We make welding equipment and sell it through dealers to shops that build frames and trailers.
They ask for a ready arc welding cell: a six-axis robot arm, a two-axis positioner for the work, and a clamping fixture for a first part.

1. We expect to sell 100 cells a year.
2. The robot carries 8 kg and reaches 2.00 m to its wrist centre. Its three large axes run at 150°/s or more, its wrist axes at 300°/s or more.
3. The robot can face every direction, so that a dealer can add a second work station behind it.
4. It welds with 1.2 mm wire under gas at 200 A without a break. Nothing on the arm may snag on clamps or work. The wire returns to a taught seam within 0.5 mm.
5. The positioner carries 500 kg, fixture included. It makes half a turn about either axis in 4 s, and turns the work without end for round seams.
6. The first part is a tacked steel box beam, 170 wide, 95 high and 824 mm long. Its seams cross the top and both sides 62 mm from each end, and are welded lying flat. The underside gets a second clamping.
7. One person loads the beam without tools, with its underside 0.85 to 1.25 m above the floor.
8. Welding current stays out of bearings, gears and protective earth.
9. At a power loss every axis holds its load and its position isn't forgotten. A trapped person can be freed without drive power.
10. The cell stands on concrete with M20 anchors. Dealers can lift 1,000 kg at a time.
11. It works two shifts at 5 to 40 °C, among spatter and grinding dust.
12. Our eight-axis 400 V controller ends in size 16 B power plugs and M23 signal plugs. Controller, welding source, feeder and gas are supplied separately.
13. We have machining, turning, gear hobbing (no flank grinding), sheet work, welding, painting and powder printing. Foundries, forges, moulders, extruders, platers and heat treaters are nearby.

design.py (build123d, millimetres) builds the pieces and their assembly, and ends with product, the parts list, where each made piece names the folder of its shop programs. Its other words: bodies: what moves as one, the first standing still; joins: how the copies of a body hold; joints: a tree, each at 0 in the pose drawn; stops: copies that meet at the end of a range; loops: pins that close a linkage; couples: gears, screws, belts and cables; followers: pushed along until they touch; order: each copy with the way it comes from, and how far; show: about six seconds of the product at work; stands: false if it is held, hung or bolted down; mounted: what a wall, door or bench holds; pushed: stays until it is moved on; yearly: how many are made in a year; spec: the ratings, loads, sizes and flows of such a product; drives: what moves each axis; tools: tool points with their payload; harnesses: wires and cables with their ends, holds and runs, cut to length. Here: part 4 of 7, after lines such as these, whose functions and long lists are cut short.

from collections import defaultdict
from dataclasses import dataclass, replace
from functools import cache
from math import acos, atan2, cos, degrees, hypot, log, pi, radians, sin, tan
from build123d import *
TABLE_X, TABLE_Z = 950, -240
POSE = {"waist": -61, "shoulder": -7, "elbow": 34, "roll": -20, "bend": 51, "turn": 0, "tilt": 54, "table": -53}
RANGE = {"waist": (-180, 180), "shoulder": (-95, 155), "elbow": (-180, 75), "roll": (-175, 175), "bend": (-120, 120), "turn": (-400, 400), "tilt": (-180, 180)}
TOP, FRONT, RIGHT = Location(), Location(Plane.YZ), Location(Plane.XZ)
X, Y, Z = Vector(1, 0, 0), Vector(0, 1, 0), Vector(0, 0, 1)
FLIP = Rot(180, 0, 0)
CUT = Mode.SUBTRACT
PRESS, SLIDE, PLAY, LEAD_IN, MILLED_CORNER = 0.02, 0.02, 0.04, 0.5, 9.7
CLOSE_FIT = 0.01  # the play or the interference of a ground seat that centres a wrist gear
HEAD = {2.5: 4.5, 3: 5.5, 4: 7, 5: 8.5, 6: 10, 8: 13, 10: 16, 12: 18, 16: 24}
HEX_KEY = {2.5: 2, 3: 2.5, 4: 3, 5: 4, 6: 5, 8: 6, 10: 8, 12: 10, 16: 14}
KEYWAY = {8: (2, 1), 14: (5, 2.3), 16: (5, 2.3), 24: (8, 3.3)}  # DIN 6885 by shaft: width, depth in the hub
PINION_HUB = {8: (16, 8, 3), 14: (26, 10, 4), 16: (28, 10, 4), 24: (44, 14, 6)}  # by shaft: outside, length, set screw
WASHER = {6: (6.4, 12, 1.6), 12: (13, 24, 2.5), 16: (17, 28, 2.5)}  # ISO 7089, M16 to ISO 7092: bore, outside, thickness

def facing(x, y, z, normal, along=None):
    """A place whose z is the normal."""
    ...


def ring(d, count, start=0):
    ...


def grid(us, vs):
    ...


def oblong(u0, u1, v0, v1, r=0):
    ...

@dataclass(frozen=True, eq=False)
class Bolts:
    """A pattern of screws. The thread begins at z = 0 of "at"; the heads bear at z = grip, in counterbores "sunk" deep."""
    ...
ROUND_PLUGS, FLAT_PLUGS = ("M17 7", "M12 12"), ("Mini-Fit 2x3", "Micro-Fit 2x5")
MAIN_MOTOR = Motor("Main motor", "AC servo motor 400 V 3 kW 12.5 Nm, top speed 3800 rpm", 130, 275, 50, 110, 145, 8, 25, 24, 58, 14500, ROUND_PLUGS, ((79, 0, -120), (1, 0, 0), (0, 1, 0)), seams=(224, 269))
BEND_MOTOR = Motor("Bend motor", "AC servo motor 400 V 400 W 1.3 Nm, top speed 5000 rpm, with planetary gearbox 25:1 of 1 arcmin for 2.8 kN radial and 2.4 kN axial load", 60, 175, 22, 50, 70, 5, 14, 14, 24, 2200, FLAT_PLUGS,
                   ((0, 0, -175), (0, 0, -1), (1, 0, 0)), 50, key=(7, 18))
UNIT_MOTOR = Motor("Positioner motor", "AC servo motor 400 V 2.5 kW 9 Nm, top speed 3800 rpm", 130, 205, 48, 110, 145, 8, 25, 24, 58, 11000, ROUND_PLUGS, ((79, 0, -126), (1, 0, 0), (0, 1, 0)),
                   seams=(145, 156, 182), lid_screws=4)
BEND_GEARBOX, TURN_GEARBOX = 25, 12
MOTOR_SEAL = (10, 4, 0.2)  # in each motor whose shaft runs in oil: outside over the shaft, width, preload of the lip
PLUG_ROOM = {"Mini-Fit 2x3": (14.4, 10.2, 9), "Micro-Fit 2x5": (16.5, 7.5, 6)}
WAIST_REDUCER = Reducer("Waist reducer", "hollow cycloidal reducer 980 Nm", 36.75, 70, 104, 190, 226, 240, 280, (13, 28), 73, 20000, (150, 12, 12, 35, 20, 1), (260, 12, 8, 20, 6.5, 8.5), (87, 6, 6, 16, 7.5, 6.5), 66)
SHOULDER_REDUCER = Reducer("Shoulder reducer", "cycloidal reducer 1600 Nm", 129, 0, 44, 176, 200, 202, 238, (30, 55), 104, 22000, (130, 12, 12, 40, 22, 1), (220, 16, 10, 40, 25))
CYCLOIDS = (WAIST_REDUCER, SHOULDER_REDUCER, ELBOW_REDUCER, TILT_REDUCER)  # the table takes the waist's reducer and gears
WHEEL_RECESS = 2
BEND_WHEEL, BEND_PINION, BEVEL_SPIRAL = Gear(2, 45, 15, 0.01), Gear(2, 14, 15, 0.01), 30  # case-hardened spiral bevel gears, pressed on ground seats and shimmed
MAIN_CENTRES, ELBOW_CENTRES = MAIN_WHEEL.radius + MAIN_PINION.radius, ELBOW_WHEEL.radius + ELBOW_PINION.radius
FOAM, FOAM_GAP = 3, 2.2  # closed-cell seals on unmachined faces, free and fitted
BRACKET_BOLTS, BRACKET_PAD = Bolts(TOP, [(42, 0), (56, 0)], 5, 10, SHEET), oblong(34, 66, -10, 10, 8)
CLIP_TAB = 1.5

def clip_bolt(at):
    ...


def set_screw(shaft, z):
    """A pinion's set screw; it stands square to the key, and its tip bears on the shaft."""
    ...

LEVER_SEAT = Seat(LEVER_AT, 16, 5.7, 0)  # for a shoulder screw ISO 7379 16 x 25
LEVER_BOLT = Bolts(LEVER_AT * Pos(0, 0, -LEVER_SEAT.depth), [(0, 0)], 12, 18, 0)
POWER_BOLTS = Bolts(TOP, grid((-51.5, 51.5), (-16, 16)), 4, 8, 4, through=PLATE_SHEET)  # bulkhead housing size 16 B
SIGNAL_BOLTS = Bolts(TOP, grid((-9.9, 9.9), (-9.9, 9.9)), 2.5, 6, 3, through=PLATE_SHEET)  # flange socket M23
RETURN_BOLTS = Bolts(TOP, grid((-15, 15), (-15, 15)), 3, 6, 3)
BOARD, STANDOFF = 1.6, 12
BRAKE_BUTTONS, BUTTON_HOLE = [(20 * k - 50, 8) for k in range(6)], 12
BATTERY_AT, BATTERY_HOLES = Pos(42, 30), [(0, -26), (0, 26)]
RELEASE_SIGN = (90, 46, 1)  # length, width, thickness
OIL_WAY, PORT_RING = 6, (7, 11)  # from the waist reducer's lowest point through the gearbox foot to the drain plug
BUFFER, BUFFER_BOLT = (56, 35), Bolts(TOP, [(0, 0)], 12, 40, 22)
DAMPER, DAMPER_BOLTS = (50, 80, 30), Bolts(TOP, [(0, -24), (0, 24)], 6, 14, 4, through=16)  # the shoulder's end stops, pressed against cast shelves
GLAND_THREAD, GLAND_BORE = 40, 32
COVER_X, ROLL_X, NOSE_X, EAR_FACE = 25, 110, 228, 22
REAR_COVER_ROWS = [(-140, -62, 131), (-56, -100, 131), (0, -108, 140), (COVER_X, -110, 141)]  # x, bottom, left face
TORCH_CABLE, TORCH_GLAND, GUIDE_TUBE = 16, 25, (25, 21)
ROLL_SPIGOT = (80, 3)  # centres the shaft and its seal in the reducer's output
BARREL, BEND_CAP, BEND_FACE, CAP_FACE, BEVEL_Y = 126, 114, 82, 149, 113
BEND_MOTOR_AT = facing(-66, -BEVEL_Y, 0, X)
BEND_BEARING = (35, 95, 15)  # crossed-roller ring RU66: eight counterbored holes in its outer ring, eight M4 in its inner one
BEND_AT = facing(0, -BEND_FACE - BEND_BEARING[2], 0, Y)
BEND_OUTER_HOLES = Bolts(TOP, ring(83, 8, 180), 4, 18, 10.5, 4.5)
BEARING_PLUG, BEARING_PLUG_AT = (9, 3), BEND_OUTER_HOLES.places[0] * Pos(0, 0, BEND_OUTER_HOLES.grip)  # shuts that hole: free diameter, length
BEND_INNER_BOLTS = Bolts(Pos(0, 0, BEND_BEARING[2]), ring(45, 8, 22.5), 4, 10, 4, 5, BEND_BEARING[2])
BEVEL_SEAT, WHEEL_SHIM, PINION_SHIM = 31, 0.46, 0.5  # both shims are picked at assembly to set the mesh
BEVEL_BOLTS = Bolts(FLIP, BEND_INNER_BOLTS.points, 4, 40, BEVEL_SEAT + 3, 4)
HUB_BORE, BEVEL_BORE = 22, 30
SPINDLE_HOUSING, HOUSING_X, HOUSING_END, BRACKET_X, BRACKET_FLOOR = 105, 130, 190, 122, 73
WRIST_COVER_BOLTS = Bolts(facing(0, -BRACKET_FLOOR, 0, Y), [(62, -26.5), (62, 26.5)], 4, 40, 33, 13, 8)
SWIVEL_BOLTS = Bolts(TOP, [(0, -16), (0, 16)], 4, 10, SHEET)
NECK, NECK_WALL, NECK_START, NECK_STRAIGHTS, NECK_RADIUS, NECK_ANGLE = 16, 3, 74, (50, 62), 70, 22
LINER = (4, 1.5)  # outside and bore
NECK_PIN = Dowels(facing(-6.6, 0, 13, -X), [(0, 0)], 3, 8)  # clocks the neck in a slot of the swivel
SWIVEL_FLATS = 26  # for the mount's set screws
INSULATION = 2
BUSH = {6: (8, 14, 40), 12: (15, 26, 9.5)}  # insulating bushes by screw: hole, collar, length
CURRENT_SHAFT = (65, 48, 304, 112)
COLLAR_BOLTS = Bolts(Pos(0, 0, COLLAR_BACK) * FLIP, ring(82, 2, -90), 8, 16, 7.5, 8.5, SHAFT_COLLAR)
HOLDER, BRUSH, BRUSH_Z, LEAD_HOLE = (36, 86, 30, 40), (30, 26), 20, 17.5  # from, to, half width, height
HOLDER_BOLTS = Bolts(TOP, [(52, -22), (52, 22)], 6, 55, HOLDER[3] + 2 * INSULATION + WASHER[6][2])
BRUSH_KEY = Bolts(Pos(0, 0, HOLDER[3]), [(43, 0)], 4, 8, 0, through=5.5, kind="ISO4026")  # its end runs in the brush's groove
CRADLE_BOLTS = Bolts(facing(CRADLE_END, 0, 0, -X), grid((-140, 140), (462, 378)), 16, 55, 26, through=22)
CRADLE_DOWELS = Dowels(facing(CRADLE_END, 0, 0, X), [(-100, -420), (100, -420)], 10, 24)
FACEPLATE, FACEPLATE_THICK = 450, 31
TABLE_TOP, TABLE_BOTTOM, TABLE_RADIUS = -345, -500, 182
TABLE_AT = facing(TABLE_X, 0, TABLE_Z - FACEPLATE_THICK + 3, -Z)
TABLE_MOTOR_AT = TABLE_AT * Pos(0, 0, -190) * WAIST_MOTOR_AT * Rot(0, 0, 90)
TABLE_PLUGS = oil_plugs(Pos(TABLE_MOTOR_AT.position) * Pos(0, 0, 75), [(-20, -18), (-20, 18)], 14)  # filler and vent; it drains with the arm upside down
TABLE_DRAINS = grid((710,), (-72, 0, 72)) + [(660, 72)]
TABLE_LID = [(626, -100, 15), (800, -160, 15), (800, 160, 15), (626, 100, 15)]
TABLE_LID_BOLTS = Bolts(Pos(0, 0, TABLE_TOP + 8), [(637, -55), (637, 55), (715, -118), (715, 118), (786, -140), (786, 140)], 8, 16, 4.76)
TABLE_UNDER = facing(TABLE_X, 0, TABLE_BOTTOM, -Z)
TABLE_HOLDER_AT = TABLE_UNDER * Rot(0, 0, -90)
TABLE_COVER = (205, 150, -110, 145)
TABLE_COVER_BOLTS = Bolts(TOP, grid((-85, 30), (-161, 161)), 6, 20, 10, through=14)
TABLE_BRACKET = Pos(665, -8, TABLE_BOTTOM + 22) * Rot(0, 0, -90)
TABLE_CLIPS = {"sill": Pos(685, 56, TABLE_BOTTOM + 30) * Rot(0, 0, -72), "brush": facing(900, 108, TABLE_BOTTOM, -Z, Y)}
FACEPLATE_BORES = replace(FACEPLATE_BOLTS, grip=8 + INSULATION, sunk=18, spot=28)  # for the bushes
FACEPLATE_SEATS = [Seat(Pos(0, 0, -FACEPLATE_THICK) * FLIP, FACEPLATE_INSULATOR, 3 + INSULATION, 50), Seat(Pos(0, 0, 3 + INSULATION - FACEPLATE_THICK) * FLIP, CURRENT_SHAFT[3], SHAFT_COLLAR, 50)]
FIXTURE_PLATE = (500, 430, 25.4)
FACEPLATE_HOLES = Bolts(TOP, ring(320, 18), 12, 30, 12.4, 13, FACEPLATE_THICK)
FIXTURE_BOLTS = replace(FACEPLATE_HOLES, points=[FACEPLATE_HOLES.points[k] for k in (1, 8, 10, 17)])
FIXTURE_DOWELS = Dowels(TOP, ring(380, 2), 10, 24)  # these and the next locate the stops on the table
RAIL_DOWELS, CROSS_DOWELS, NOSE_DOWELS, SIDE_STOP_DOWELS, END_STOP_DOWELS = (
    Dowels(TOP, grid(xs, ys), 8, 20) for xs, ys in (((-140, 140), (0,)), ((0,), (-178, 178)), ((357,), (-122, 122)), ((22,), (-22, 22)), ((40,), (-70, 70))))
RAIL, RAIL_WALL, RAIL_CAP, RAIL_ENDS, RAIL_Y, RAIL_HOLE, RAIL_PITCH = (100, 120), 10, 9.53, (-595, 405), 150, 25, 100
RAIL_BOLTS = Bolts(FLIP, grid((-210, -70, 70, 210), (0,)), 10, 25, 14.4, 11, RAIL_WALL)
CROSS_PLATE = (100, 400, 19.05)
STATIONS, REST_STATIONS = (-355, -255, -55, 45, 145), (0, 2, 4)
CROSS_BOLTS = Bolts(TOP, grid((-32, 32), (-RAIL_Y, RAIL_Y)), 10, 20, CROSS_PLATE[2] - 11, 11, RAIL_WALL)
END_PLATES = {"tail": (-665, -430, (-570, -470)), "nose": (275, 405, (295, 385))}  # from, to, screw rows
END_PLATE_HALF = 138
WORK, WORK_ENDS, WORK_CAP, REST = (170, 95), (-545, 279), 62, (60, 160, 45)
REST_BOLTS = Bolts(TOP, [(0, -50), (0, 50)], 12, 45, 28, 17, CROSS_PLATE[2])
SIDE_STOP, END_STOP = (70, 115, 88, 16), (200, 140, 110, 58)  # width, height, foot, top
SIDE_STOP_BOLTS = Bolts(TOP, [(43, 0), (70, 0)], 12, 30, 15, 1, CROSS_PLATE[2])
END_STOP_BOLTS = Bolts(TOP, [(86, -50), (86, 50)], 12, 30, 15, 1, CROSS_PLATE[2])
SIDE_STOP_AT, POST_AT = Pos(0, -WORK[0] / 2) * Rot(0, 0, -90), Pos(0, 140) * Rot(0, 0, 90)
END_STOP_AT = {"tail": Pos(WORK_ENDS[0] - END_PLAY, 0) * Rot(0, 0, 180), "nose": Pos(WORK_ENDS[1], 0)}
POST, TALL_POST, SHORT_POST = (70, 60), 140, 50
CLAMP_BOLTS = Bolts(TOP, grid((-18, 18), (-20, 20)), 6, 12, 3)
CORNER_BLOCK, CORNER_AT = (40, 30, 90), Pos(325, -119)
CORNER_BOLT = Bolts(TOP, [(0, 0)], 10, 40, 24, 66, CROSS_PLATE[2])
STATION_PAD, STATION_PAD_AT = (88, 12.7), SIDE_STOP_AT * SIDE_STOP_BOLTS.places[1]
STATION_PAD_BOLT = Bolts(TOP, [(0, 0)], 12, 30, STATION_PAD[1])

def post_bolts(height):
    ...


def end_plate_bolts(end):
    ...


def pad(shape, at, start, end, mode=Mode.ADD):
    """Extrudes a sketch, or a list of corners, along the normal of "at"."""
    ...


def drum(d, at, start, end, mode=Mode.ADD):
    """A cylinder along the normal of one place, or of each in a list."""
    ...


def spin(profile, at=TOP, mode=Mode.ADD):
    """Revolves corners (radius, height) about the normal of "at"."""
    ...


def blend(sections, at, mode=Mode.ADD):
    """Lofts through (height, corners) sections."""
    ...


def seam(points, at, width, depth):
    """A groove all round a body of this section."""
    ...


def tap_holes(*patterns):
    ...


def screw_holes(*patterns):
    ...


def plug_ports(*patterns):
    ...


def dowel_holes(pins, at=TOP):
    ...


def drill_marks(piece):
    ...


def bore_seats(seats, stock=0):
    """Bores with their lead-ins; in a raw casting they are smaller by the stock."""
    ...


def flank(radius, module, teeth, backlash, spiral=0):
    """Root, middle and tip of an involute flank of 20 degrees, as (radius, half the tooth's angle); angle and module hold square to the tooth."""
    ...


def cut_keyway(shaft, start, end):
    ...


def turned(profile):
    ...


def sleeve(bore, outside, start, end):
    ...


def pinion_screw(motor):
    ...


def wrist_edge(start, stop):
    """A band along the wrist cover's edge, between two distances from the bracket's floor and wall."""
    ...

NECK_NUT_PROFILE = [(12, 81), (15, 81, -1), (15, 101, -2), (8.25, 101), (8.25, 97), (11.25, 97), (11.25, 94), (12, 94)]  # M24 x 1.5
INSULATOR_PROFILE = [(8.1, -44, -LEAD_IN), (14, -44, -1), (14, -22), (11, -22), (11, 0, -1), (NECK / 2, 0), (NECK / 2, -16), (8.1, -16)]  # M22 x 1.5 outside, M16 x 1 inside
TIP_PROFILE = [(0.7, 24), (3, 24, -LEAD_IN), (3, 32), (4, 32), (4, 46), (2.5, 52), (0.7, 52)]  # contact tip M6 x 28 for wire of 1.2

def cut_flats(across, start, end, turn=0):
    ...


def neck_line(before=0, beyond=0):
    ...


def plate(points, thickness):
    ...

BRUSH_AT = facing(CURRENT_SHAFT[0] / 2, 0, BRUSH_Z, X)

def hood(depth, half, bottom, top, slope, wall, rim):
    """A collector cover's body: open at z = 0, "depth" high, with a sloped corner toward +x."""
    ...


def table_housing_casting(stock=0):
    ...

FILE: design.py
def make_table_housing():
    with BuildPart() as housing:
        add(table_housing_casting())
        tap_holes(CRADLE_BOLTS, *map(clip_bolt, TABLE_CLIPS.values()))
        plug_ports(TABLE_PLUGS)
        drum(CRADLE_DOWELS.d, CRADLE_DOWELS.places, 0, CRADLE_BOLTS.through, CUT)
        drum(9, [Pos(*p, TABLE_BOTTOM) for p in TABLE_DRAINS], 0, 14, CUT)
        tap_holes(WAIST_REDUCER.case_bolts.on(TABLE_AT), UNIT_MOTOR.bolts.on(TABLE_MOTOR_AT), TABLE_LID_BOLTS, TABLE_COVER_BOLTS.on(TABLE_UNDER))
        tap_holes(HOLDER_BOLTS.on(TABLE_HOLDER_AT), BRACKET_BOLTS.on(TABLE_BRACKET))
        drill_marks("Table housing")
    return housing.part

def make_table_lid():
    with BuildPart() as lid:
        pad(TABLE_LID, TOP, 0, TABLE_LID_BOLTS.grip)
        drum(110, Pos(TABLE_X - MAIN_CENTRES, 0), 0, TABLE_LID_BOLTS.grip, CUT)
        screw_holes(replace(TABLE_LID_BOLTS, at=TOP))
    return lid.part


def table_cover_casting(stock=0):
    half = TABLE_COVER[1]
    with BuildPart() as cover:
        add(hood(*TABLE_COVER, 95, 0, -stock))
        drum(28, TABLE_COVER_BOLTS.places, -stock, 10)
        pad(oblong(-60, 0, 22, 88, 6), RIGHT, -half - 5, 2 - half)  # blind pad for the inlet of an optional air swivel
        drum(22, RIGHT * Pos(-30, 62), -half - 10, -half)
        add(hood(*TABLE_COVER, 95, 5, -10), mode=CUT)
        pad(oblong(-138, 70, -20, 112, 8), FRONT, TABLE_COVER[2] - 1, TABLE_COVER[2] + 6, CUT)  # round the motor
    return cover.part


def make_table_cover():
    with BuildPart() as cover:
        add(table_cover_casting())
        screw_holes(TABLE_COVER_BOLTS)
    return cover.part


FACEPLATE_REDUCER = Pos(0, 0, 3 - FACEPLATE_THICK) * FLIP


def make_faceplate():
    with BuildPart() as faceplate:
        drum(FACEPLATE, TOP, -FACEPLATE_THICK, 0)
        drum(56, TOP, -FACEPLATE_THICK, 0, CUT)
        bore_seats(FACEPLATE_SEATS)
        screw_holes(FACEPLATE_BORES.on(FACEPLATE_REDUCER), COLLAR_BOLTS.on(FACEPLATE_REDUCER))
        drum(BUSH[12][0], FACEPLATE_BORES.on(FACEPLATE_REDUCER).places, 0, FACEPLATE_BORES.grip, CUT)
        tap_holes(FACEPLATE_HOLES)
        dowel_holes(FIXTURE_DOWELS)
        drill_marks("Faceplate")
    return faceplate.part


# ---------------------------------------------------------------- fixture and work

def make_fixture_plate():
    length, width, thickness = FIXTURE_PLATE
    with BuildPart() as piece:
        pad(oblong(-length / 2, length / 2, -width / 2, width / 2, 15), TOP, 0, thickness)
        screw_holes(FIXTURE_BOLTS, *[RAIL_BOLTS.on(Pos(0, y, thickness)) for y in (-RAIL_Y, RAIL_Y)])
        dowel_holes(FIXTURE_DOWELS)
        for y in (-RAIL_Y, RAIL_Y):
            dowel_holes(RAIL_DOWELS, Pos(0, y, thickness))
    return piece.part


RAIL_SIDE_HOLES = [facing(RAIL_ENDS[0] + RAIL_PITCH * (k + 0.5), side * RAIL[0] / 2, RAIL[1] / 2, side * Y) for k in range(10) for side in (-1, 1)]
RAIL_TOP_HOLES = [Pos(x, 0, RAIL[1]) for x in (RAIL_ENDS[0] + RAIL_PITCH / 2, -155, 245, RAIL_ENDS[1] - RAIL_PITCH / 2)]
RAIL_TAPS = replace(CROSS_BOLTS, at=Pos(0, 0, RAIL[1]), points=[(x + u, 0) for x in STATIONS for u in (-32, 32)] + grid([x for *_, rows in END_PLATES.values() for x in rows], (-28, 28)))
RAIL_PINS = replace(CROSS_DOWELS, at=RAIL_TAPS.at, points=grid((*STATIONS, NOSE_DOWELS.points[0][0]), (-28, 28)))


def make_rail():
    width, height = RAIL
    with BuildPart() as rail:
        pad(oblong(-width / 2, width / 2, 0, height, 12), FRONT, RAIL_ENDS[0] + RAIL_CAP, RAIL_ENDS[1] - RAIL_CAP)
        pad(oblong(RAIL_WALL - width / 2, width / 2 - RAIL_WALL, RAIL_WALL, height - RAIL_WALL, 2), FRONT, *RAIL_ENDS, CUT)
        drum(RAIL_HOLE, RAIL_SIDE_HOLES + RAIL_TOP_HOLES, -RAIL_WALL, 0, CUT)
        tap_holes(RAIL_BOLTS, RAIL_TAPS)
        dowel_holes(RAIL_DOWELS)
        dowel_holes(RAIL_PINS)
    return rail.part


def make_rail_cap():
    with BuildPart() as cap:
        pad(oblong(1 - RAIL[0] / 2, RAIL[0] / 2 - 1, 1, RAIL[1] - 1, 11), TOP, 0, RAIL_CAP)
        drum(RAIL_HOLE, Pos(0, RAIL[1] / 2), 0, RAIL_CAP, CUT)
    return cap.part


CROSS_TAPS = [bolts.on(Pos(0, 0, CROSS_PLATE[2])) for bolts in (REST_BOLTS, SIDE_STOP_BOLTS.on(SIDE_STOP_AT), post_bolts(SHORT_POST).on(POST_AT))]
CROSS_PINS = [Pos(0, 0, CROSS_PLATE[2]) * at * spot for at, pins in ((TOP, CROSS_DOWELS), (SIDE_STOP_AT, SIDE_STOP_DOWELS)) for spot in pins.places]
NOSE_PINS = [Pos(0, 0, CROSS_PLATE[2]) * at * spot for at, pins in ((TOP, NOSE_DOWELS), (END_STOP_AT["nose"], END_STOP_DOWELS)) for spot in pins.places]


def make_cross_plate():
    length, width, thickness = CROSS_PLATE
    with BuildPart() as piece:
        pad(oblong(1 - length / 2, length / 2 - 1, -width / 2, width / 2, -6), TOP, 0, thickness)
        screw_holes(CROSS_BOLTS)
        tap_holes(*CROSS_TAPS)
        drum(CROSS_DOWELS.d, CROSS_PINS, -thickness, 0, CUT)
    return piece.part


def make_station_pad():
    """Keeps spatter out of the holes of a station that has no stop."""
    half, thickness = STATION_PAD[0] / 2, STATION_PAD[1]
    with BuildPart() as piece:
        pad(oblong(-half, half, -half, half, -8), TOP, 0, thickness)
        screw_holes(STATION_PAD_BOLT)
    return piece.part


def end_plate_taps(end):
    patterns = [END_STOP_BOLTS.on(END_STOP_AT[end])] + [CORNER_BOLT.on(CORNER_AT)] * (end == "nose")
    return [bolts.on(Pos(0, 0, CROSS_PLATE[2])) for bolts in patterns]


def end_plate(end):
    with BuildPart() as piece:
        pad(oblong(*END_PLATES[end][:2], -END_PLATE_HALF, END_PLATE_HALF, -4), TOP, 0, CROSS_PLATE[2])
        screw_holes(end_plate_bolts(end))
        tap_holes(*end_plate_taps(end))
    return piece.part


def make_tail_plate():
    return end_plate("tail")


def make_nose_plate():
    with BuildPart() as piece:
        add(end_plate("nose"))
        drum(NOSE_DOWELS.d, NOSE_PINS, -CROSS_PLATE[2], 0, CUT)
    return piece.part


def stop_casting(sizes, stock=0):
    width, height, foot, top = sizes
    with BuildPart() as stop:
        pad([(-stock, -stock), (foot, -stock), (foot, 16), (top, height), (top, height + stock), (-stock, height + stock)], RIGHT, -width / 2, width / 2)
        pad([(14, 16, 6), (foot + 5, 16), (foot + 5, height - 20), (14, height - 20, 6)], RIGHT, 12 - width / 2, width / 2 - 12, CUT)
        pad([(-4, height - 35), (4, height + 5), (-4, height + 5)], RIGHT, -width / 2, width / 2, CUT)  # lead-in for the work
    return stop.part


END_CLAMP_AT = Pos(END_STOP[3] / 2, 0, END_STOP[1])


def make_side_stop():
    with BuildPart() as stop:
        add(stop_casting(SIDE_STOP))
        screw_holes(SIDE_STOP_BOLTS)
        dowel_holes(SIDE_STOP_DOWELS)
    return stop.part


def make_end_stop():
    with BuildPart() as stop:
        add(stop_casting(END_STOP))
        screw_holes(END_STOP_BOLTS)
        dowel_holes(END_STOP_DOWELS)
        tap_holes(CLAMP_BOLTS.on(END_CLAMP_AT))
    return stop.part


def bolted_block(length, width, height, bolts, taps=()):
    with BuildPart() as block:
        pad(oblong(-length / 2, length / 2, -width / 2, width / 2), TOP, 0, height)
        screw_holes(bolts)
        tap_holes(*[pattern.on(Pos(0, 0, height)) for pattern in taps])
    return block.part


def make_rest_block():
    return bolted_block(*REST, REST_BOLTS)


def make_corner_block():
    return bolted_block(*CORNER_BLOCK, CORNER_BOLT)


def make_tall_post():
    return bolted_block(*POST, TALL_POST, post_bolts(TALL_POST), [CLAMP_BOLTS])


def make_short_post():
    return bolted_block(*POST, SHORT_POST, post_bolts(SHORT_POST), [CLAMP_BOLTS])


# ---------------------------------------------------------------- bought parts

@cache
def screw(kind, m, length):
    tip = [(0, -length), (m / 2, -length, -min(0.6, 0.12 * m))]
    head, top = {"ISO4762": ([(m / 2, 0), (HEAD[m] / 2, 0), (HEAD[m] / 2, m, -m / 12)], m), "ISO10642": ([(m / 2, -0.62 * m), (1.12 * m, 0)], 0), "ISO4026": ([(m / 2, 0)], 0),
                 "plug": ([(m / 2, 0), (8.5, 0), (8.5, 4.5, -0.5)], 4.5)}[kind]
    with BuildPart() as piece:
        spin(tip + head + [(0, top)])
        key = HEX_KEY[m] * {"ISO4762": 1, "ISO10642": 0.8}.get(kind, 0.6)
        pad(ring(key / cos(pi / 6), 6), TOP, top - 0.55 * m, top, CUT)
    return piece.part


def shoulder_screw():
    shoulder, core = (LEVER_SEAT.d - PLAY) / 2, LEVER_BOLT.m / 2
    with BuildPart() as piece:
        spin([(0, -LEVER_BOLT.length), (core, -LEVER_BOLT.length, -0.6), (core, 0), (shoulder, 0), (shoulder, 25), (12, 25), (12, 36, -1), (0, 36)])
        pad(ring(8 / cos(pi / 6), 6), TOP, 30, 36, CUT)
    return piece.part


def breather():
    with BuildPart() as piece:
        spin([(0, -12), (6, -12, -0.6), (6, 9), (8, 9), (8, 17, 3), (0, 17)])
        pad(ring(17 / cos(pi / 6), 6), TOP, 0, 7)
    return piece.part


def washer(m):
    bore, outside, thickness = WASHER[m]
    return sleeve(bore, outside, 0, thickness)


def insulating_bush(m):
    hole, collar, length = BUSH[m]
    return turned([(m / 2 + 0.1, -length), (hole / 2 - 0.1, -length), (hole / 2 - 0.1, 0), (collar / 2, 0), (collar / 2, INSULATION), (m / 2 + 0.1, INSULATION)])


def plug_room(kind, at):
    length, width, depth = PLUG_ROOM[kind]
    pad(oblong(-length / 2, length / 2, -width / 2, width / 2), at, -depth, 0, CUT)


def socket_of(motor):
    mouth, out, row = motor.socket
    return facing(*mouth, Vector(out), Vector(row))


def sockets_of(motor):
    return [(plug, socket_of(motor) * Pos(0, side * (15 if motor.plugs == ROUND_PLUGS else 7.5))) for plug, side in zip(motor.plugs, (-1, 1))]


@cache
def motor_parts(motor):
    """Case, end cap, stator, rotor, two bearings, brake, resolver and spigot O-ring; a gearmotor also has its output shaft, the others a shaft seal."""
    half, flange, shaft, room = motor.across / 2, motor.across / 10, motor.shaft / 2, 0.38 * motor.across
    front, rear, wall = -motor.gearbox, motor.cap - motor.length, 0.12 * motor.across
    middle = front + 0.68 * (rear - front)
    seal_over, seal_width, seal_preload = MOTOR_SEAL

    def fluted(start, end):
        section = oblong(-half, half, -half, half, -0.2 * motor.across)
        pad(section, TOP, start, end)
        for z in motor.seams:
            seam(section, Pos(0, 0, -z), 2, 1)
        drum(HEAD[motor.m] + 4, [Pos(*p) for p in motor.bolts.points], start, end, CUT)

    with BuildPart() as case:
        fluted(rear, -flange)
        pad(oblong(-half, half, -half, half, flange), TOP, -flange, 0)
        spin([(0, 0), (motor.spigot / 2 - 1.3, 0), (motor.spigot / 2 - 1.3, 1.9), ((motor.spigot - PLAY) / 2, 1.9), ((motor.spigot - PLAY) / 2, 3.5, -LEAD_IN), (0, 3.5)])
        screw_holes(motor.bolts)
        if motor.plugs == ROUND_PLUGS:
            pad(oblong(-14, 14, -30, 30, 3), socket_of(motor), -15, -11)
            for d, (_, at) in zip((17, 12), sockets_of(motor)):
                drum(d, at, -11, 0)
                drum(d - 4, at, -1, 0, CUT)
        elif motor.side_socket:
            pad(oblong(-12, 12, -16, 16, 3), socket_of(motor), -10, 0)
            for plug, at in sockets_of(motor):
                plug_room(plug, at)
        drum(motor.shaft + 0.1, TOP, front - 1, 4, CUT)
        drum(4 * shaft, TOP, rear, front - 1, CUT)
        drum(2 * room, TOP, middle, front - wall, CUT)
        drum(2 * room, TOP, rear, middle - wall, CUT)
        if motor.gearbox:
            drum(2 * room, TOP, front + 2, -flange - 2, CUT)
        else:
            drum(motor.shaft + seal_over, TOP, -1, seal_width, CUT)
    with BuildPart() as cap:
        fluted(-motor.length, rear)
        drum(1.4 * room, TOP, rear - 0.5 * motor.cap, rear, CUT)
        for p in ring(0.8 * motor.across, motor.lid_screws, 45):
            add(Pos(*p, -motor.length) * FLIP * screw("ISO4762", 4, 8))
        if not motor.side_socket:
            for plug, at in sockets_of(motor):
                plug_room(plug, at)

    def keyed_end():
        width, depth = KEYWAY[motor.shaft]
        spin([(0, -1), (shaft, -1), (shaft, motor.stub, -LEAD_IN), (0, motor.stub)])
        pad(oblong(0, shaft + depth - 0.2, -width / 2, width / 2), TOP, *(motor.key or (0.55 * motor.stub, motor.stub - 1)))  # the key fits without play

    with BuildPart() as rotor:
        drum(motor.shaft, TOP, rear - 0.4 * motor.cap, front + (3 if motor.gearbox else 0))
        drum(1.3 * motor.shaft, TOP, middle + 0.1, front - wall - 0.1)
        drum(1.1 * room, TOP, middle + 4, front - wall - 4)
        if not motor.gearbox:
            keyed_end()
    with BuildPart() as stator:
        drum(2 * room, TOP, middle + 2, front - wall - 2)
        drum(1.1 * room + 1.4, TOP, middle, front, CUT)
        drum(0.24 * room, [Pos(*p) for p in ring(1.56 * room, 9)], middle, front, CUT)
    parts = {"case": case.part, "cap": cap.part, "stator": stator.part, "rotor": rotor.part, "bearing": sleeve(motor.shaft + PLAY, 4 * shaft, 0, wall - 1),
             "brake": sleeve(motor.shaft + 0.6, 2 * room, rear, middle - wall), "resolver": sleeve(motor.shaft + 0.6, 1.4 * room, rear - 0.35 * motor.cap, rear),
             "O-ring": sleeve(motor.spigot - 2.6, motor.spigot + 0.3, 0.5, 1.7)}
    if motor.gearbox:
        with BuildPart() as output:
            keyed_end()
            drum(motor.shaft, TOP, -flange - 3, 0)
            drum(2 * room - 0.1, TOP, front + 2.1, -flange - 2.1)
            drum(motor.shaft + 1, TOP, front, front + 3.5, CUT)
        parts["output"] = output.part
    else:
        parts["seal"] = lip_seal(motor.shaft, motor.shaft + seal_over, seal_width, seal_preload)
    return parts


INPUT_SCREW = set_screw(MAIN_MOTOR.shaft, SHOULDER_REDUCER.width + 7)


def reducer_levels(reducer):
    """A main bearing's section, and the heights at which the first ends and the second begins."""
    section = round(reducer.width / 7)
    return section, 5 + 1.6 * section, reducer.width - section


@cache
def cycloid_parts(reducer):
    """Pin case, carrier, centre gear, two angular-contact bearings, two cycloid discs, lip seal, and O-rings on pilot and bore; teeth are left out"""
    section, low, high = reducer_levels(reducer)
    outer, hub, top, (start, end) = reducer.output / 2, reducer.hub / 2, reducer.width, reducer.flange_z
    race, pilot = outer - section, (reducer.pilot - PLAY) / 2
    waist = (race + hub) / 2
    with BuildPart() as case:
        spin([(outer, 4.5), (reducer.skirt / 2, 4.5), (reducer.skirt / 2, start), (reducer.flange / 2, start), (reducer.flange / 2, end), (pilot, end),
              (pilot, end + 2), (pilot - 2, end + 2), (pilot - 2, end + 5), (pilot, end + 5), (pilot, top, -1), (outer, top), (outer, high), (outer - 3, high), (outer - 3, low), (outer, low)])
        screw_holes(reducer.case_bolts)
    with BuildPart() as carrier:
        spin([(reducer.bore / 2, 0), (outer - PLAY / 2, 0, -LEAD_IN), (outer - PLAY / 2, 4), (race, 4), (race, low + 0.1), (race + 3, low + 0.1), (race + 3, low + 3), (waist, low + 3),
              (waist, high - 3), (race + 3, high - 3), (race + 3, high - 0.1), (race, high - 0.1), (race, top), (hub + PLAY, top), (hub + PLAY, top - 4), (hub + 3.5, top - 4),
              (hub + 3.5, top - 8.2), (hub + PLAY, top - 8.2), (hub + PLAY, low), (reducer.bore / 2, low)])
        tap_holes(reducer.output_bolts)
        if reducer.bore:
            drum(reducer.bore + 6, TOP, 0, 1.6, CUT)
        if reducer.drain:
            drum(OIL_WAY, Pos(0, -reducer.drain), 0, top, CUT)
            drum(PORT_RING[1], Pos(0, -reducer.drain), 0, 1.6, CUT)
    rings = {"O-ring": sleeve(2 * pilot - 4, 2 * pilot + 0.8, end + 2.5, end + 4.5), "face-ring": sleeve(reducer.bore + 2, reducer.bore + 6, -0.35, 1.6)}
    with BuildPart() as centre:
        bore, end = (reducer.bore / 2, top + 3 + WHEEL_RECESS) if reducer.bore else ((MAIN_MOTOR.shaft + SLIDE) / 2, top + 14)
        neck = hub - PLAY / 2
        spin([(bore, low + 1), (neck, low + 1, -LEAD_IN), *([(neck, top - 8.1), (hub + 3, top - 8.1), (hub + 3, top - 4.1), (neck, top - 4.1)] * bool(reducer.bore)), (neck, end), (bore, end)])
        if reducer.bore:
            tap_holes(reducer.wheel_bolts.on(reducer.wheel_at))
        else:
            cut_keyway(MAIN_MOTOR.shaft, low, end)
            tap_holes(INPUT_SCREW)
    return {"case": case.part, "output": carrier.part, "input": centre.part, "bearing": sleeve(2 * race + PLAY, 2 * outer, 0, section),
            "disc": sleeve(2 * waist, 2 * outer - 7, 0, (high - low) / 2 - 3.5), "seal": lip_seal(2 * race, 2 * outer, low - section - 5, section / 10), **rings}


@cache
def strain_wave_parts(reducer):
    """Circular spline with the sealed crossed-roller bearing's outer ring, flexspline with the inner ring, wave generator, and O-rings on pilot and face."""
    outer, hub, bore, top, pilot = reducer.output / 2, reducer.hub / 2, reducer.bore / 2, reducer.width, (reducer.pilot - PLAY) / 2
    start, end = reducer.flange_z
    with BuildPart() as case:
        spin([(outer + PLAY, start), (reducer.flange / 2, start), (reducer.flange / 2, end), (pilot, end), (pilot, end + 24), (pilot - 2, end + 24), (pilot - 2, end + 27), (pilot, end + 27),
              (pilot, top, -1), (53.2, top), (53.2, top - 16), (outer + PLAY, top - 16), (outer + PLAY, 16.1), (outer + 5.1, 11), (outer + PLAY, 5.9)])
        screw_holes(reducer.case_bolts)
    with BuildPart() as flexspline:
        spin([(bore, 0), (outer, 0, -LEAD_IN), (outer, 6), (outer + 5, 11), (outer, 16), (outer, 20), (53, 20), (53, top), (52, top), (52, 30), (hub + PLAY, 30), (hub + PLAY, 26),
              (hub + 3.5, 26), (hub + 3.5, 21.8), (bore, 21.8)])
        drum(ROLL_SPIGOT[0], TOP, 0, ROLL_SPIGOT[1] + 1, CUT)
        spin(oblong(42, 45, 0, 1.6), mode=CUT)
        tap_holes(reducer.output_bolts)
    with BuildPart() as generator:
        neck = hub - PLAY / 2
        spin([(bore, 21.9), (hub + 3, 21.9), (hub + 3, 25.9), (neck, 25.9), (neck, top - 14), (51.8, top - 14), (51.8, top - 2), (neck, top - 2), (neck, top + 3 + WHEEL_RECESS), (bore, top + 3 + WHEEL_RECESS)])
        tap_holes(reducer.wheel_bolts.on(reducer.wheel_at))
    return {"case": case.part, "output": flexspline.part, "input": generator.part,
            "O-ring": sleeve(2 * pilot - 4, 2 * pilot + 0.8, end + 24.5, end + 26.5), "face-ring": sleeve(86, 90, -0.35, 1.6)}


def bearing_ring(sizes, outer):
    bore, outside, width = sizes
    split = 28 if sizes == BEND_BEARING else bore / 2 + 0.16 * (outside - bore)
    edge, split = (outside / 2, split + PLAY) if outer else (bore / 2, split)
    return turned([(edge, 0, -0.3), (split, 0), (split, width / 2 - 2), (split + 2, width / 2), (split, width / 2 + 2), (split, width), (edge, width, -0.3)])


def bend_bearing_ring(outer):
    with BuildPart() as piece:
        add(bearing_ring(BEND_BEARING, outer))
        if outer:
            screw_holes(BEND_OUTER_HOLES)
        else:
            tap_holes(BEND_INNER_BOLTS)
    return piece.part


BEVEL_AT, BEVEL_SCREW = facing(0, -BEVEL_Y, 0, -Y), set_screw(BEND_MOTOR.shaft, 52)
PINION_FLOOR = -BEND_MOTOR_AT.position.X - BEND_MOTOR.stub - PINION_SHIM
PINION_KEYWAY = -BEND_MOTOR_AT.position.X - BEND_MOTOR.key[1] - 0.5  # it ends behind the teeth


def bevel_gear(gear, mate):
    """One of a gear maker's matched pair of spiral bevel gears, with its apex at the origin. The teeth are of even depth; the wheel is right-handed."""
    cone, hand = atan2(gear.teeth, mate.teeth), 1 if gear.teeth > mate.teeth else -1
    inner = 1 - gear.width / hypot(gear.radius, mate.radius)
    module = gear.module * (1 + inner) / 2 * cos(radians(BEVEL_SPIRAL))
    dedendum = 1.25 * module
    point = lambda k, rise, side: Vector(k * gear.radius + rise * cos(cone), side, k * mate.radius - rise * sin(cone))
    root = lambda k: tuple(point(k, -dedendum, 0))[::2]

    def section(k):
        """Across a tooth, at this share of the cone distance."""
        back = k * gear.radius / cos(cone)
        steps = [(r * cos(a) - back, r * sin(a)) for r, a in flank(back, module, gear.teeth / cos(cone), gear.backlash, BEVEL_SPIRAL)]
        steps[0] = (steps[0][0] - 0.4, steps[0][1])
        corners = [point(k, *step) for step in steps] + [point(k, rise, -side) for rise, side in reversed(steps)]
        return Wire.make_polygon(corners).rotate(Axis.Z, hand * degrees(tan(radians(BEVEL_SPIRAL)) * log(k) / sin(cone)))

    heel, toe = root(1.005), root(inner - 0.005)
    tooth = Solid.make_loft([section(inner + (1 - inner) * n / 4) for n in range(5)])
    with BuildPart() as piece:
        if gear.teeth > mate.teeth:
            spin([(BEVEL_BORE / 2, 15), (27.2, 15), (27.2, toe[1]), toe, heel, (heel[0], 22), (BEVEL_BORE / 2, 22)])
            screw_holes(BEVEL_BOLTS.on(BEVEL_AT.inverse() * BEND_AT))
        else:
            bore, hub = (BEND_MOTOR.shaft - CLOSE_FIT) / 2, PINION_HUB[BEND_MOTOR.shaft][0] / 2
            run_out = root((hub + dedendum * cos(cone)) / gear.radius)
            spin([(3, toe[1]), toe, run_out, (hub, 60, -LEAD_IN), (bore, 60, -LEAD_IN), (bore, PINION_FLOOR), (3, PINION_FLOOR)])
            cut_keyway(BEND_MOTOR.shaft, PINION_KEYWAY, 60)
            tap_holes(BEVEL_SCREW)
        with PolarLocations(0, gear.teeth):
            add(tooth)
    return piece.part


def lip_seal(shaft, outside, width, preload=0):
    """The free lip is smaller than the shaft by the preload, all round."""
    rim, lip = outside / 2, shaft / 2
    return turned([(rim + 0.1, 0), (rim + 0.1, width), (rim - 2, width), (rim - 2, 2), (lip + 2.5, 2), (lip + 2.5, width - 1), (lip - preload, width - 1), (lip - preload, 0)])


def rubber_buffer():
    return turned([(6.75, 0), (BUFFER[0] / 2, 0, 3), (BUFFER[0] / 2, BUFFER[1], 6), (10, BUFFER[1]), (10, BUFFER_BOLT.grip), (6.75, BUFFER_BOLT.grip)])


def shoulder_damper():
    """Its steel back is drawn in one with the block"""
    width, length, height = DAMPER
    with BuildPart() as damper:
        pad(oblong(-width / 2, width / 2, -length / 2, length / 2, 5), TOP, 0, height)
        fillet(damper.edges().group_by(Axis.Z)[-1], 3)
        screw_holes(replace(DAMPER_BOLTS, sunk=height))
    return damper.part


WAIST_BUNDLE, ARM_BUNDLE, BEAM_BUNDLE, WRIST_BUNDLE, TURN_BUNDLE, UNIT_BUNDLE, RETURN_BUNDLE = 14, 11, 7, 6, 5.5, 7, 12


def clip_eye(at, bundle):
    return at * facing(16, 0, bundle / 2 + 2, Y)


def cable_clip(bundle):
    with BuildPart() as clip:
        pad(oblong(-6, 16, -6, 6), TOP, 0, CLIP_TAB)
        drum(bundle + 3.8, clip_eye(TOP, bundle), -6, 6)
        drum(bundle, clip_eye(TOP, bundle), -6, 6, CUT)
        screw_holes(clip_bolt(TOP))
    return clip.part


def cable_gland():
    with BuildPart() as gland:
        spin([(0, -8), (GLAND_THREAD / 2, -8), (GLAND_THREAD / 2, 0), (22, 0), (22, 24, 5), (0, 24)])
        pad(ring(53, 6), TOP, 0, 5)
        pad(ring(53, 6), TOP, 9, 17)
        drum(GLAND_BORE, TOP, -8, 24, CUT)
    return gland.part


def torch_gland():
    """Drawn in one with its sealing ring, shut on the cable"""
    with BuildPart() as gland:
        spin([(0, -8), (TORCH_GLAND / 2, -8), (TORCH_GLAND / 2, 0), (14, 0), (14, 22, 4), (0, 22)])
        pad(ring(34, 6), TOP, 0, 4)
        pad(ring(34, 6), TOP, 8, 16)
        drum(TORCH_CABLE, TOP, -8, 22, CUT)
        drum(TORCH_CABLE + 3, TOP, -8, 8, CUT)
    return gland.part


def rear_cover_strip():
    """Lies between the rear cover's open side and the elbow housing's ear."""
    edge = [(x, z) for x, z, _ in REAR_COVER_ROWS] + [(COVER_X, 120), (REAR_COVER_ROWS[0][0], 120)]
    with BuildPart() as strip:
        pad(edge, RIGHT, EAR_FACE - FOAM_GAP, EAR_FACE - FOAM_GAP + FOAM)
        pad([(x + 5 * (x == edge[0][0]), z + (5 if z < 0 else -5)) for x, z in edge], RIGHT, 0, 30, CUT)
    return strip.part


def wrist_cover_strip():
    """Runs all round the wrist cover's edge, along the bracket's floor and up its wall."""
    with BuildPart() as strip:
        add(wrist_edge(FOAM_GAP, FOAM_GAP - FOAM))
        drum(9.5, WRIST_COVER_BOLTS.places, -FOAM, FOAM, CUT)
        pad([(-1, -1), (1, -1), (1, 1)], Pos(BRACKET_X + 0.2, -BRACKET_FLOOR - 0.2), -40, 40, CUT)  # it bends round the corner
    return strip.part


def gland_nut():
    with BuildPart() as nut:
        pad(ring(53, 6), TOP, -4, 0)
        drum(GLAND_THREAD, TOP, -4, 0, CUT)
    return nut.part


def button_cap():
    """Shuts the hole over a brake release button; the finger presses through its sunk membrane."""
    r = BUTTON_HOLE / 2
    return turned([(0, -2.2), (r - 1.6, -2.2), (r - 1.6, -4.7), (r + 0.3, -4.7, -LEAD_IN), (r + 0.3, 0), (r + 1.5, 0), (r + 1.5, 1), (r - 1.6, 1), (r - 1.6, -1.2), (0, -1.2)])


def release_sign():
    """Has the arm or load slung or propped before a brake is released."""
    length, width, thickness = RELEASE_SIGN
    return plate(oblong(-length / 2, length / 2, -width / 2, width / 2, 4), thickness)


def blanking_plug():
    return turned([(0, -4.5), (18.4, -4.5, -1), (18.4, 0), (21, 0), (21, 2, -1), (0, 2)])


def bearing_plug():
    d, length = BEARING_PLUG
    return turned([(0, 0), (d / 2, 0, -1), (d / 2, length), (0, length)])


SOCKET_BACK = facing(0, 0, -16, -Z)
SOCKET_EARTH, RETURN_TERMINAL = Bolts(SOCKET_BACK, [(36, 0)], 4, 8, 1), Bolts(SOCKET_BACK, [(0, 0)], 8, 12, 2)
POWER_PINS, SIGNAL_PINS = grid([6.7 * (3.5 - k) for k in range(8)], (-9, -3, 3, 9)), ring(13, 12) + ring(7, 6) + [(0, 0)]


def power_socket():
    with BuildPart() as socket:
        pad(oblong(-56.5, 56.5, -21.5, 21.5, 4), TOP, 0, 4)
        pad(oblong(-46, 46, -20, 20, 5), TOP, 4, 28)
        pad(oblong(-42, 42, -17, 17, 3), TOP, 16, 28, CUT)
        drum(2.5, [Pos(*p) for p in POWER_PINS], 16, 24)
        pad(oblong(-42, 42, -17, 17, 4), TOP, -16, 0)
        screw_holes(POWER_BOLTS)
        tap_holes(SOCKET_EARTH)
    return socket.part


def signal_socket():
    with BuildPart() as socket:
        pad(oblong(-13, 13, -13, 13, 3), TOP, 0, 3)
        spin([(0, -16), (9.8, -16), (9.8, 1), (11.5, 1), (11.5, 22), (9.5, 22), (9.5, 8), (0, 8)])
        drum(1, [Pos(*p) for p in SIGNAL_PINS], 8, 16)
        screw_holes(SIGNAL_BOLTS)
    return socket.part


def return_socket():
    with BuildPart() as socket:
        pad(oblong(-19, 19, -19, 19, 4), TOP, 0, 3)
        drum(27, TOP, -16, 22)
        drum(13, TOP, 8, 22, CUT)
        screw_holes(RETURN_BOLTS)
        tap_holes(RETURN_TERMINAL)
    return socket.part


def battery_pack():
    with BuildPart() as pack:
        pad(oblong(-12, 12, -31, 31, 4), TOP, 0, BOARD)
        pad(oblong(-16, 16, -20, 20, 6), TOP, 0, 20)
        drum(3.4, [Pos(*p) for p in BATTERY_HOLES], 0, BOARD, CUT)
    return pack.part


def brush():
    """Its face is bedded to the current shaft."""
    with BuildPart() as piece:
        drum(BRUSH[0] - 0.1, TOP, -5, BRUSH[1])
        drum(CURRENT_SHAFT[0], BRUSH_AT.inverse(), 0, HOLDER[3], CUT)
        pad(oblong(0, HOLDER[1], -2.2, 2.2), BRUSH_AT.inverse(), HOLDER[3] - BRUSH_KEY.length - 0.5, HOLDER[3], CUT)
    return piece.part


def neck_liner():
    """Guides the wire from the swivel to the tip. Its flat head lies between swivel and neck, and the gas passes at both sides of it."""
    with BuildPart() as liner:
        with BuildSketch(Plane.XY.offset(-1)):
            Circle(LINER[0] / 2)
            Circle(LINER[1] / 2, mode=CUT)
        sweep(path=neck_line(1, TIP_PROFILE[0][1]))
        pad(oblong(-7, 7, -2.1, 2.1), TOP, -1, 0)
        drum(LINER[1], TOP, -1, 0, CUT)
    return liner.part


def neck_sleeve():
    """Insulates the neck from the nut to the nozzle's insulator."""
    start = NECK_NUT_PROFILE[2][1] - NECK_START
    with BuildPart() as piece:
        with BuildSketch(Plane.XY.offset(start)):
            Circle(NECK / 2 + INSULATION)
            Circle(NECK / 2 + PLAY, mode=CUT)
        sweep(path=neck_line(-start, INSULATOR_PROFILE[0][1]))
    return piece.part


def swivel_body():
    with BuildPart() as body:
        spin([(3, 22), (10.5, 22), (10.5, 0), (21, 0), (21, -72, -1), (10 + PLAY, -72), (10 + PLAY, -40), (13.1, -40), (13.1, -29.8), (3, -29.8)])
        tap_holes(SWIVEL_BOLTS)
    return body.part


def swivel_shaft():
    pin = NECK_START + NECK_PIN.at.position.Z
    with BuildPart() as shaft:
        spin([(3, -48.1), (13, -48.1), (13, -38.1), (10, -38.1), (10, -5), (14 - PLAY / 2, -5), (14 - PLAY / 2, 80, -LEAD_IN), (12, 80), (12, 92, -LEAD_IN),
              ((NECK + PLAY) / 2, 92), ((NECK + PLAY) / 2, NECK_START - 1), (3, NECK_START - 1)])
        drum(19, TOP, 78, 80.4, CUT)  # for the O-ring that seals the gas
        pad(oblong(-13, 0, -(NECK_PIN.d + SLIDE) / 2, (NECK_PIN.d + SLIDE) / 2), TOP, pin - NECK_PIN.d, 92, CUT)
        cut_flats(SWIVEL_FLATS, 37, 47)
    return shaft.part


@dataclass(frozen=True)
class Clamp:
    """A toggle clamp, shut, with its pad at x = "reach". Pins are (x, z): the arm turns about "pivot", or slides if it has none; a crank turns about "fulcrum",
    and a coupler leads from the crank's "knee" to the arm's "heel". The knee lies just past centre, where the crank's peg ends in its slot; "swing" opens it."""
    reach: float
    pivot: tuple
    heel: tuple
    knee: tuple
    fulcrum: tuple
    swing: float
    neck: tuple
    angle: float
    length: float
    crank: str = "link"

    @property
    def handle_at(self):
        return Pos(self.neck[0], 0, self.neck[1]) * Rot(0, 90 - self.angle, 0)

    def peg(self, turn=0):
        x, z = self.fulcrum
        angle = atan2(self.knee[1] - z, self.knee[0] - x) - radians(turn)
        return x + 7 * cos(angle), z + 7 * sin(angle)


LOW_TOGGLE = ((2, 28), (-6, 44), (25, 30.5), (41, 24), 108)  # the arm rises by 93 degrees, and stands clear of the work

CLAMPS = {"Hold-down clamp": Clamp(-115, *LOW_TOGGLE, (60, 43), -1, 100), "Long clamp": Clamp(-48, *LOW_TOGGLE, (60, 50), 4, 150),
          "Push clamp": Clamp(WORK[0] / 2 - POST_AT.position.Y, (), (2, 22), (22, 21.5), (36, 22), 72, (56, 44), 3, 110),
          "Upright clamp": Clamp(-48, (22, 26), (2, 30), (1.2, 46), (2, 10), 56, (9, 60), 88, 80, "handle")}
RIVET = 5


def rivets(points, half, d=RIVET, mode=Mode.ADD):
    drum(d, [RIGHT * Pos(*p) for p in points], -half, half, mode)


def straps(points, width, inner, outer):
    """A pair of flat bars with round ends, from point to point."""
    with BuildSketch() as bar:
        for start, end in zip(points, points[1:]):
            SlotCenterPoint((Vector(start) + Vector(end)) / 2, end, width)
    for side in (-1, 1):
        pad(bar.sketch, RIGHT, side * inner, side * outer)


@cache
def clamp_parts(kind):
    clamp = CLAMPS[kind]
    x, z = clamp.fulcrum
    pad_at = Pos(clamp.reach, 0) if clamp.pivot else facing(clamp.reach, 0, clamp.heel[1], X)
    with BuildSketch() as slot:
        SlotArc(Edge.make_three_point_arc(*[clamp.peg(k * clamp.swing / 2) for k in range(3)]), 3 + PLAY)
    with BuildPart() as base:
        pad([(x - 14, 0), (x + 2, 0), (x + 9, z - 2), (x - 9.5, z + 2)], RIGHT, -8.5, 8.5)
        rivets([clamp.fulcrum], 8.5, 19.8)
        if clamp.pivot:
            u, v = clamp.pivot
            pad([(u - 26, 0), (u + 6, 0), (u + 5.5, v), (u - 4.5, v + 3)], RIGHT, -8.5, 8.5)
            rivets([clamp.pivot], 8.5, 12)
        pad(slot.sketch, RIGHT, -9, 9, CUT)
        pad(oblong(-30, 60, CLAMP_BOLTS.grip, 60), RIGHT, -6, 6, CUT)
        pad(oblong(-26, 26, -27, 27, 4), TOP, 0, CLAMP_BOLTS.grip)
        pad(oblong(0, x + 2, -8.5, 8.5), TOP, 0, CLAMP_BOLTS.grip)
        rivets([p for p in (clamp.fulcrum, clamp.pivot) if p], 8.5)
        if clamp.crank == "handle":
            rivets([clamp.fulcrum], 12)
        if not clamp.pivot:
            pad(oblong(-26, -12, 0, 16), RIGHT, -4, 4)
            drum(19, pad_at, 22, 43)
            drum(12 + 0.1, pad_at, 22, 43, CUT)
        screw_holes(CLAMP_BOLTS)
    with BuildPart() as arm:
        spin([(0, 0), (13, 0), (13, 3), (8, 6), (0, 6)], pad_at)
        if clamp.pivot:
            pad(oblong(clamp.reach - 14, -10, 23, 37, 4), RIGHT, -5.8, 5.8)
            straps([(-16, 30), clamp.heel, clamp.pivot, (-16, 29)], 10, 0, 3)
            rivets([clamp.pivot], 5.8, 9)
            drum(8, pad_at, 6, 58)
            pad(ring(15, 6), pad_at, 17, 43)
        else:
            drum(12, pad_at, 6, 48)
            straps([(-10, clamp.heel[1]), clamp.heel], 10, 0, 3)
        rivets([p for p in (clamp.heel, clamp.pivot) if p], 6, RIVET + PLAY, CUT)
    link_end, handle_end = (clamp.fulcrum, clamp.heel) if clamp.crank == "link" else (clamp.heel, clamp.fulcrum)

    def finish(end, half):
        if end == clamp.heel:
            rivets([end], half)
        else:
            rivets([clamp.peg()], max(half, 8.4), 3)
            rivets([end], half, RIVET + PLAY, CUT)

    with BuildPart() as link:
        straps([link_end, clamp.knee], 10, 3.2, 5.8)
        rivets([clamp.knee], 6, RIVET + PLAY, CUT)
        finish(link_end, 5.8)
    with BuildPart() as handle:
        straps([handle_end, clamp.knee, clamp.neck], 12, 8.7, 11.2)
        rivets([clamp.knee], 12)
        rivets([clamp.neck], 11.2, 11)
        pad(oblong(-5, 5, -3, 3), clamp.handle_at, 0, clamp.length - 10)
        finish(handle_end, 12)
    start = max(clamp.length - 85, 8)
    with BuildPart() as grip:
        blend([(z, oblong(-half, half, -0.7 * half, 0.7 * half, 0.55 * half)) for z, half in ((start, 9.5), (clamp.length - 25, 12), (clamp.length - 5, 12), (clamp.length, 8))], clamp.handle_at)
        pad(oblong(-5, 5, -3, 3), clamp.handle_at, 0, clamp.length - 10, CUT)
    return {"base": base.part, "arm": arm.part, "link": link.part, "handle": handle.part, "grip": grip.part}


WORK_WALL, WORK_RADIUS = 3, 8
WORK_SEAMS = (WORK_ENDS[0] + WORK_CAP, WORK_ENDS[1] - WORK_CAP)
WORK_HOLES = grid((-455, -425), (10, 50)) + grid((-300, -270), (-50, -20)) + [(-140, -55)] + grid((-10, 20, 50), (-15, 15)) + [(190, 50)]


def work_beam():
    """A box section with two end pieces tacked on; the grooves are the seams to be welded."""
    section = lambda inset: oblong(inset - WORK[0] / 2, WORK[0] / 2 - inset, inset - WORK[1], -inset, WORK_RADIUS - inset)
    with BuildPart() as beam:
        pad(section(1.5), FRONT, *WORK_ENDS)
        for start, end in ((WORK_ENDS[0], WORK_SEAMS[0] - 1), (WORK_SEAMS[0] + 1, WORK_SEAMS[1] - 1), (WORK_SEAMS[1] + 1, WORK_ENDS[1])):
            pad(section(0), FRONT, start, end)
        pad(section(WORK_WALL), FRONT, *WORK_ENDS, CUT)
        drum(6, [Pos(*p) for p in WORK_HOLES], -WORK_WALL, 0, CUT)
        pad(oblong(-460, -425, -62, -22, 3), TOP, -WORK_WALL, 0, CUT)
    return beam.part


# ---------------------------------------------------------------- assembly: each copy's place, body and step

PLACES, BODIES, JOINS, JOINTS, STOPS, LOOPS, COUPLES, MOTOR_AT, DRIVEN_BY = defaultdict(list), defaultdict(list), [], [], [], [], [], {}, {}


def xyz(vector):
    return [round(v, 6) for v in vector]


def normal(at):
    return Plane(at).z_dir


def fit(piece, body, at):
    """Adds a copy and gives its name."""
    PLACES[piece].append(at)
    BODIES[body].append(f"{piece}-{len(PLACES[piece])}")
    return BODIES[body][-1]


def copies(piece, shape):
    return [at * shape for at in PLACES[piece]]


def put(names, at, travel):
    """A step that comes along the normal of "at"; with a negative travel, from the other side."""
    return {"put": [names] if isinstance(names, str) else names, "from": xyz(normal(at) * (1 if travel > 0 else -1)), "travel": abs(travel)}


def place(piece, body, at, travel, way=None):
    return put(fit(piece, body, at), way or at, travel)


def group(name, steps, at, travel):
    return [{"group": name, "steps": steps}, put("@" + name, at, travel)]


def screw_name(kind, m, length):
    return {"ISO4762": f"Screw M{m}x{length}", "ISO10642": f"Countersunk screw M{m}x{length}", "ISO4026": f"Set screw M{m}x{length}", "plug": "Oil plug"}[kind]


SCREWS = {}


def screws(bolts, body, at):
    bolts = bolts.on(at)
    name = screw_name(bolts.kind, bolts.m, bolts.length)
    SCREWS[name] = (bolts.kind, bolts.m, bolts.length)
    return put([fit(name, body, spot * Pos(0, 0, bolts.grip)) for spot in bolts.places], bolts.at, bolts.length + bolts.sunk + 2)


def one_by_one(step):
    return [{**step, "put": [name]} for name in step["put"]]


def winding(step, at, *moves):
    """The step with a way out of several straight moves, given in the frame "at"."""
    return {"put": step["put"], "path": [xyz((at * Pos(*move)).position - at.position) for move in moves]}


def last(piece):
    return f"{piece}-{len(PLACES[piece])}"


def join(how, first, *others):
    JOINS.extend([first, other, how] for other in others)


def hinge(name, on, moves, at, **more):
    JOINTS.append({"name": name, "type": "hinge", "on": on, "moves": moves, "at": xyz(at.position), "axis": xyz(normal(at)), **more})
    if name in RANGE:
        JOINTS[-1]["range"] = [end - POSE[name] for end in RANGE[name]]


def meshed(at, gear, mate_at, mate, contact=None):
    """A gear's place, turned so that it meshes with its mate, and its turns for one of the mate's."""
    contact = contact or (at.position + mate_at.position) / 2
    angles = [degrees(atan2(p.Y, p.X)) for p in ((a.inverse() * Pos(contact)).position for a in (at, mate_at))]
    sense = 1 if normal(at).cross(contact - at.position).dot(normal(mate_at).cross(contact - mate_at.position)) > 0 else -1
    ratio = sense * mate.teeth / gear.teeth
    return at * Rot(0, 0, angles[0] - 180 / gear.teeth - ratio * angles[1]), ratio


def couple(follows, drive, ratio, first, second, **more):
    COUPLES.append({"follows": follows, "drive": drive, "ratio": ratio, "between": [first, second], **more})


def fit_reducer(reducer, axis, case_body, at, output_body, output_at):
    """The copies of one reducer; the input of a hollow one gets its hinge here."""
    names = [fit(f"{reducer.name} case", case_body, at), fit(f"{reducer.name} output", output_body, output_at)]
    if reducer in CYCLOIDS:
        section, low, high = reducer_levels(reducer)
        names += [fit(f"{reducer.name} bearing", case_body, at * Pos(0, 0, z)) for z in (low - section, high)]
        names += [fit(f"{reducer.name} disc", output_body, at * Pos(0, 0, z)) for z in (low + 3, (low + high + 1) / 2)]
        names.append(fit(f"{reducer.name} seal", case_body, at * Pos(0, 0, 5)))
    names.append(fit(f"{reducer.name} O-ring", case_body, at))
    if reducer.drain:
        names.append(fit(f"{reducer.name} port-ring", output_body, output_at * Pos(0, -reducer.drain)))
    if reducer.bore:
        names += [fit(f"{reducer.name} face-ring", output_body, output_at), fit(f"{reducer.name} input", f"{axis} gear", at)]
        hinge(f"{axis} gear", case_body, f"{axis} gear", at * Pos(0, 0, reducer.width - 10))
        couple(f"{axis} gear", axis, reducer.ratio, names[-1], names[1], unit=True)
    return names


def fit_wheel(piece, reducer, axis, at):
    return [place(piece, f"{axis} gear", at * reducer.wheel_at, 30), screws(reducer.wheel_bolts, f"{axis} gear", at * reducer.wheel_at)]


def fit_motor(motor, axis, body, at, pinion, pinion_at, lock, *shims):
    """The steps for a motor; its pinion is slid over the key and locked with the set screw beforehand."""
    shaft = f"{axis} pinion" if motor.gearbox else f"{axis} rotor"
    turned_at = Location(Plane(at.position, Plane(pinion_at).x_dir, normal(at)))
    wall, front = 0.12 * motor.across, -motor.gearbox
    middle = front + 0.68 * (motor.cap - motor.length - front)
    names = [fit(f"{motor.name} {part}", body, at) for part in ("case", "cap", "stator", "brake", "resolver", "O-ring")]
    names += [fit(f"{motor.name} bearing", body, at * Pos(0, 0, z)) for z in (front - wall, middle - wall + 1)]
    if not motor.gearbox:
        names.append(fit(f"{motor.name} seal", body, at * Pos(0, 0, -0.5)))
    names.append(rotor := fit(f"{motor.name} rotor", f"{axis} rotor", turned_at))
    hinge(f"{axis} rotor", body, f"{axis} rotor", at * Pos(0, 0, front - wall / 2))
    if motor.gearbox:
        names.append(fit(f"{motor.name} output", shaft, turned_at))
        hinge(shaft, body, shaft, at)
        couple(f"{axis} rotor", shaft, {"bend": BEND_GEARBOX, "turn": TURN_GEARBOX}[axis], rotor, names[-1], unit=True)
    bench = [put(names, at, -50), *shims, place(pinion, shaft, pinion_at, 90, at), screws(lock, shaft, pinion_at)]
    MOTOR_AT[axis], DRIVEN_BY[axis] = (motor, names[0 if motor.side_socket else 1], at), [names[2], rotor]
    return [*group(f"{axis} motor", bench, at, -motor.stub - 90), screws(replace(motor.bolts, sunk=motor.length + 60), body, at)]


def fit_spur_drive(motor, axis, body, at, pinion, gear, rise, mate_joint, mate, mate_gear, mate_at, sense=1):
    pinion_at, ratio = meshed(at * Pos(0, 0, rise), gear, mate_at, mate_gear)
    steps = fit_motor(motor, axis, body, at, pinion, pinion_at, pinion_screw(motor))
    couple(f"{axis} pinion" if motor.gearbox else f"{axis} rotor", mate_joint, sense * ratio, last(pinion), mate)
    return steps


def fit_seal(piece, body, seat, at, housing):
    step = place(piece, body, at * seat.at * Pos(0, 0, -seat.depth), 120)
    join("press", last(piece), housing)
    return step


def fit_ring(piece, body, at):
    """An O-ring, which is stretched or folded into its groove."""
    return place(piece, body, at, -40)


def fit_dowels(pins, body, at, piece):
    names = [fit(f"Dowel {pins.d}x{pins.length}", body, at * spot * Pos(0, 0, -pins.length / 2)) for spot in pins.places]
    join("press", piece, *names)
    return put(names, at * pins.at, pins.length)


HOLDS, GLANDS = {}, {}
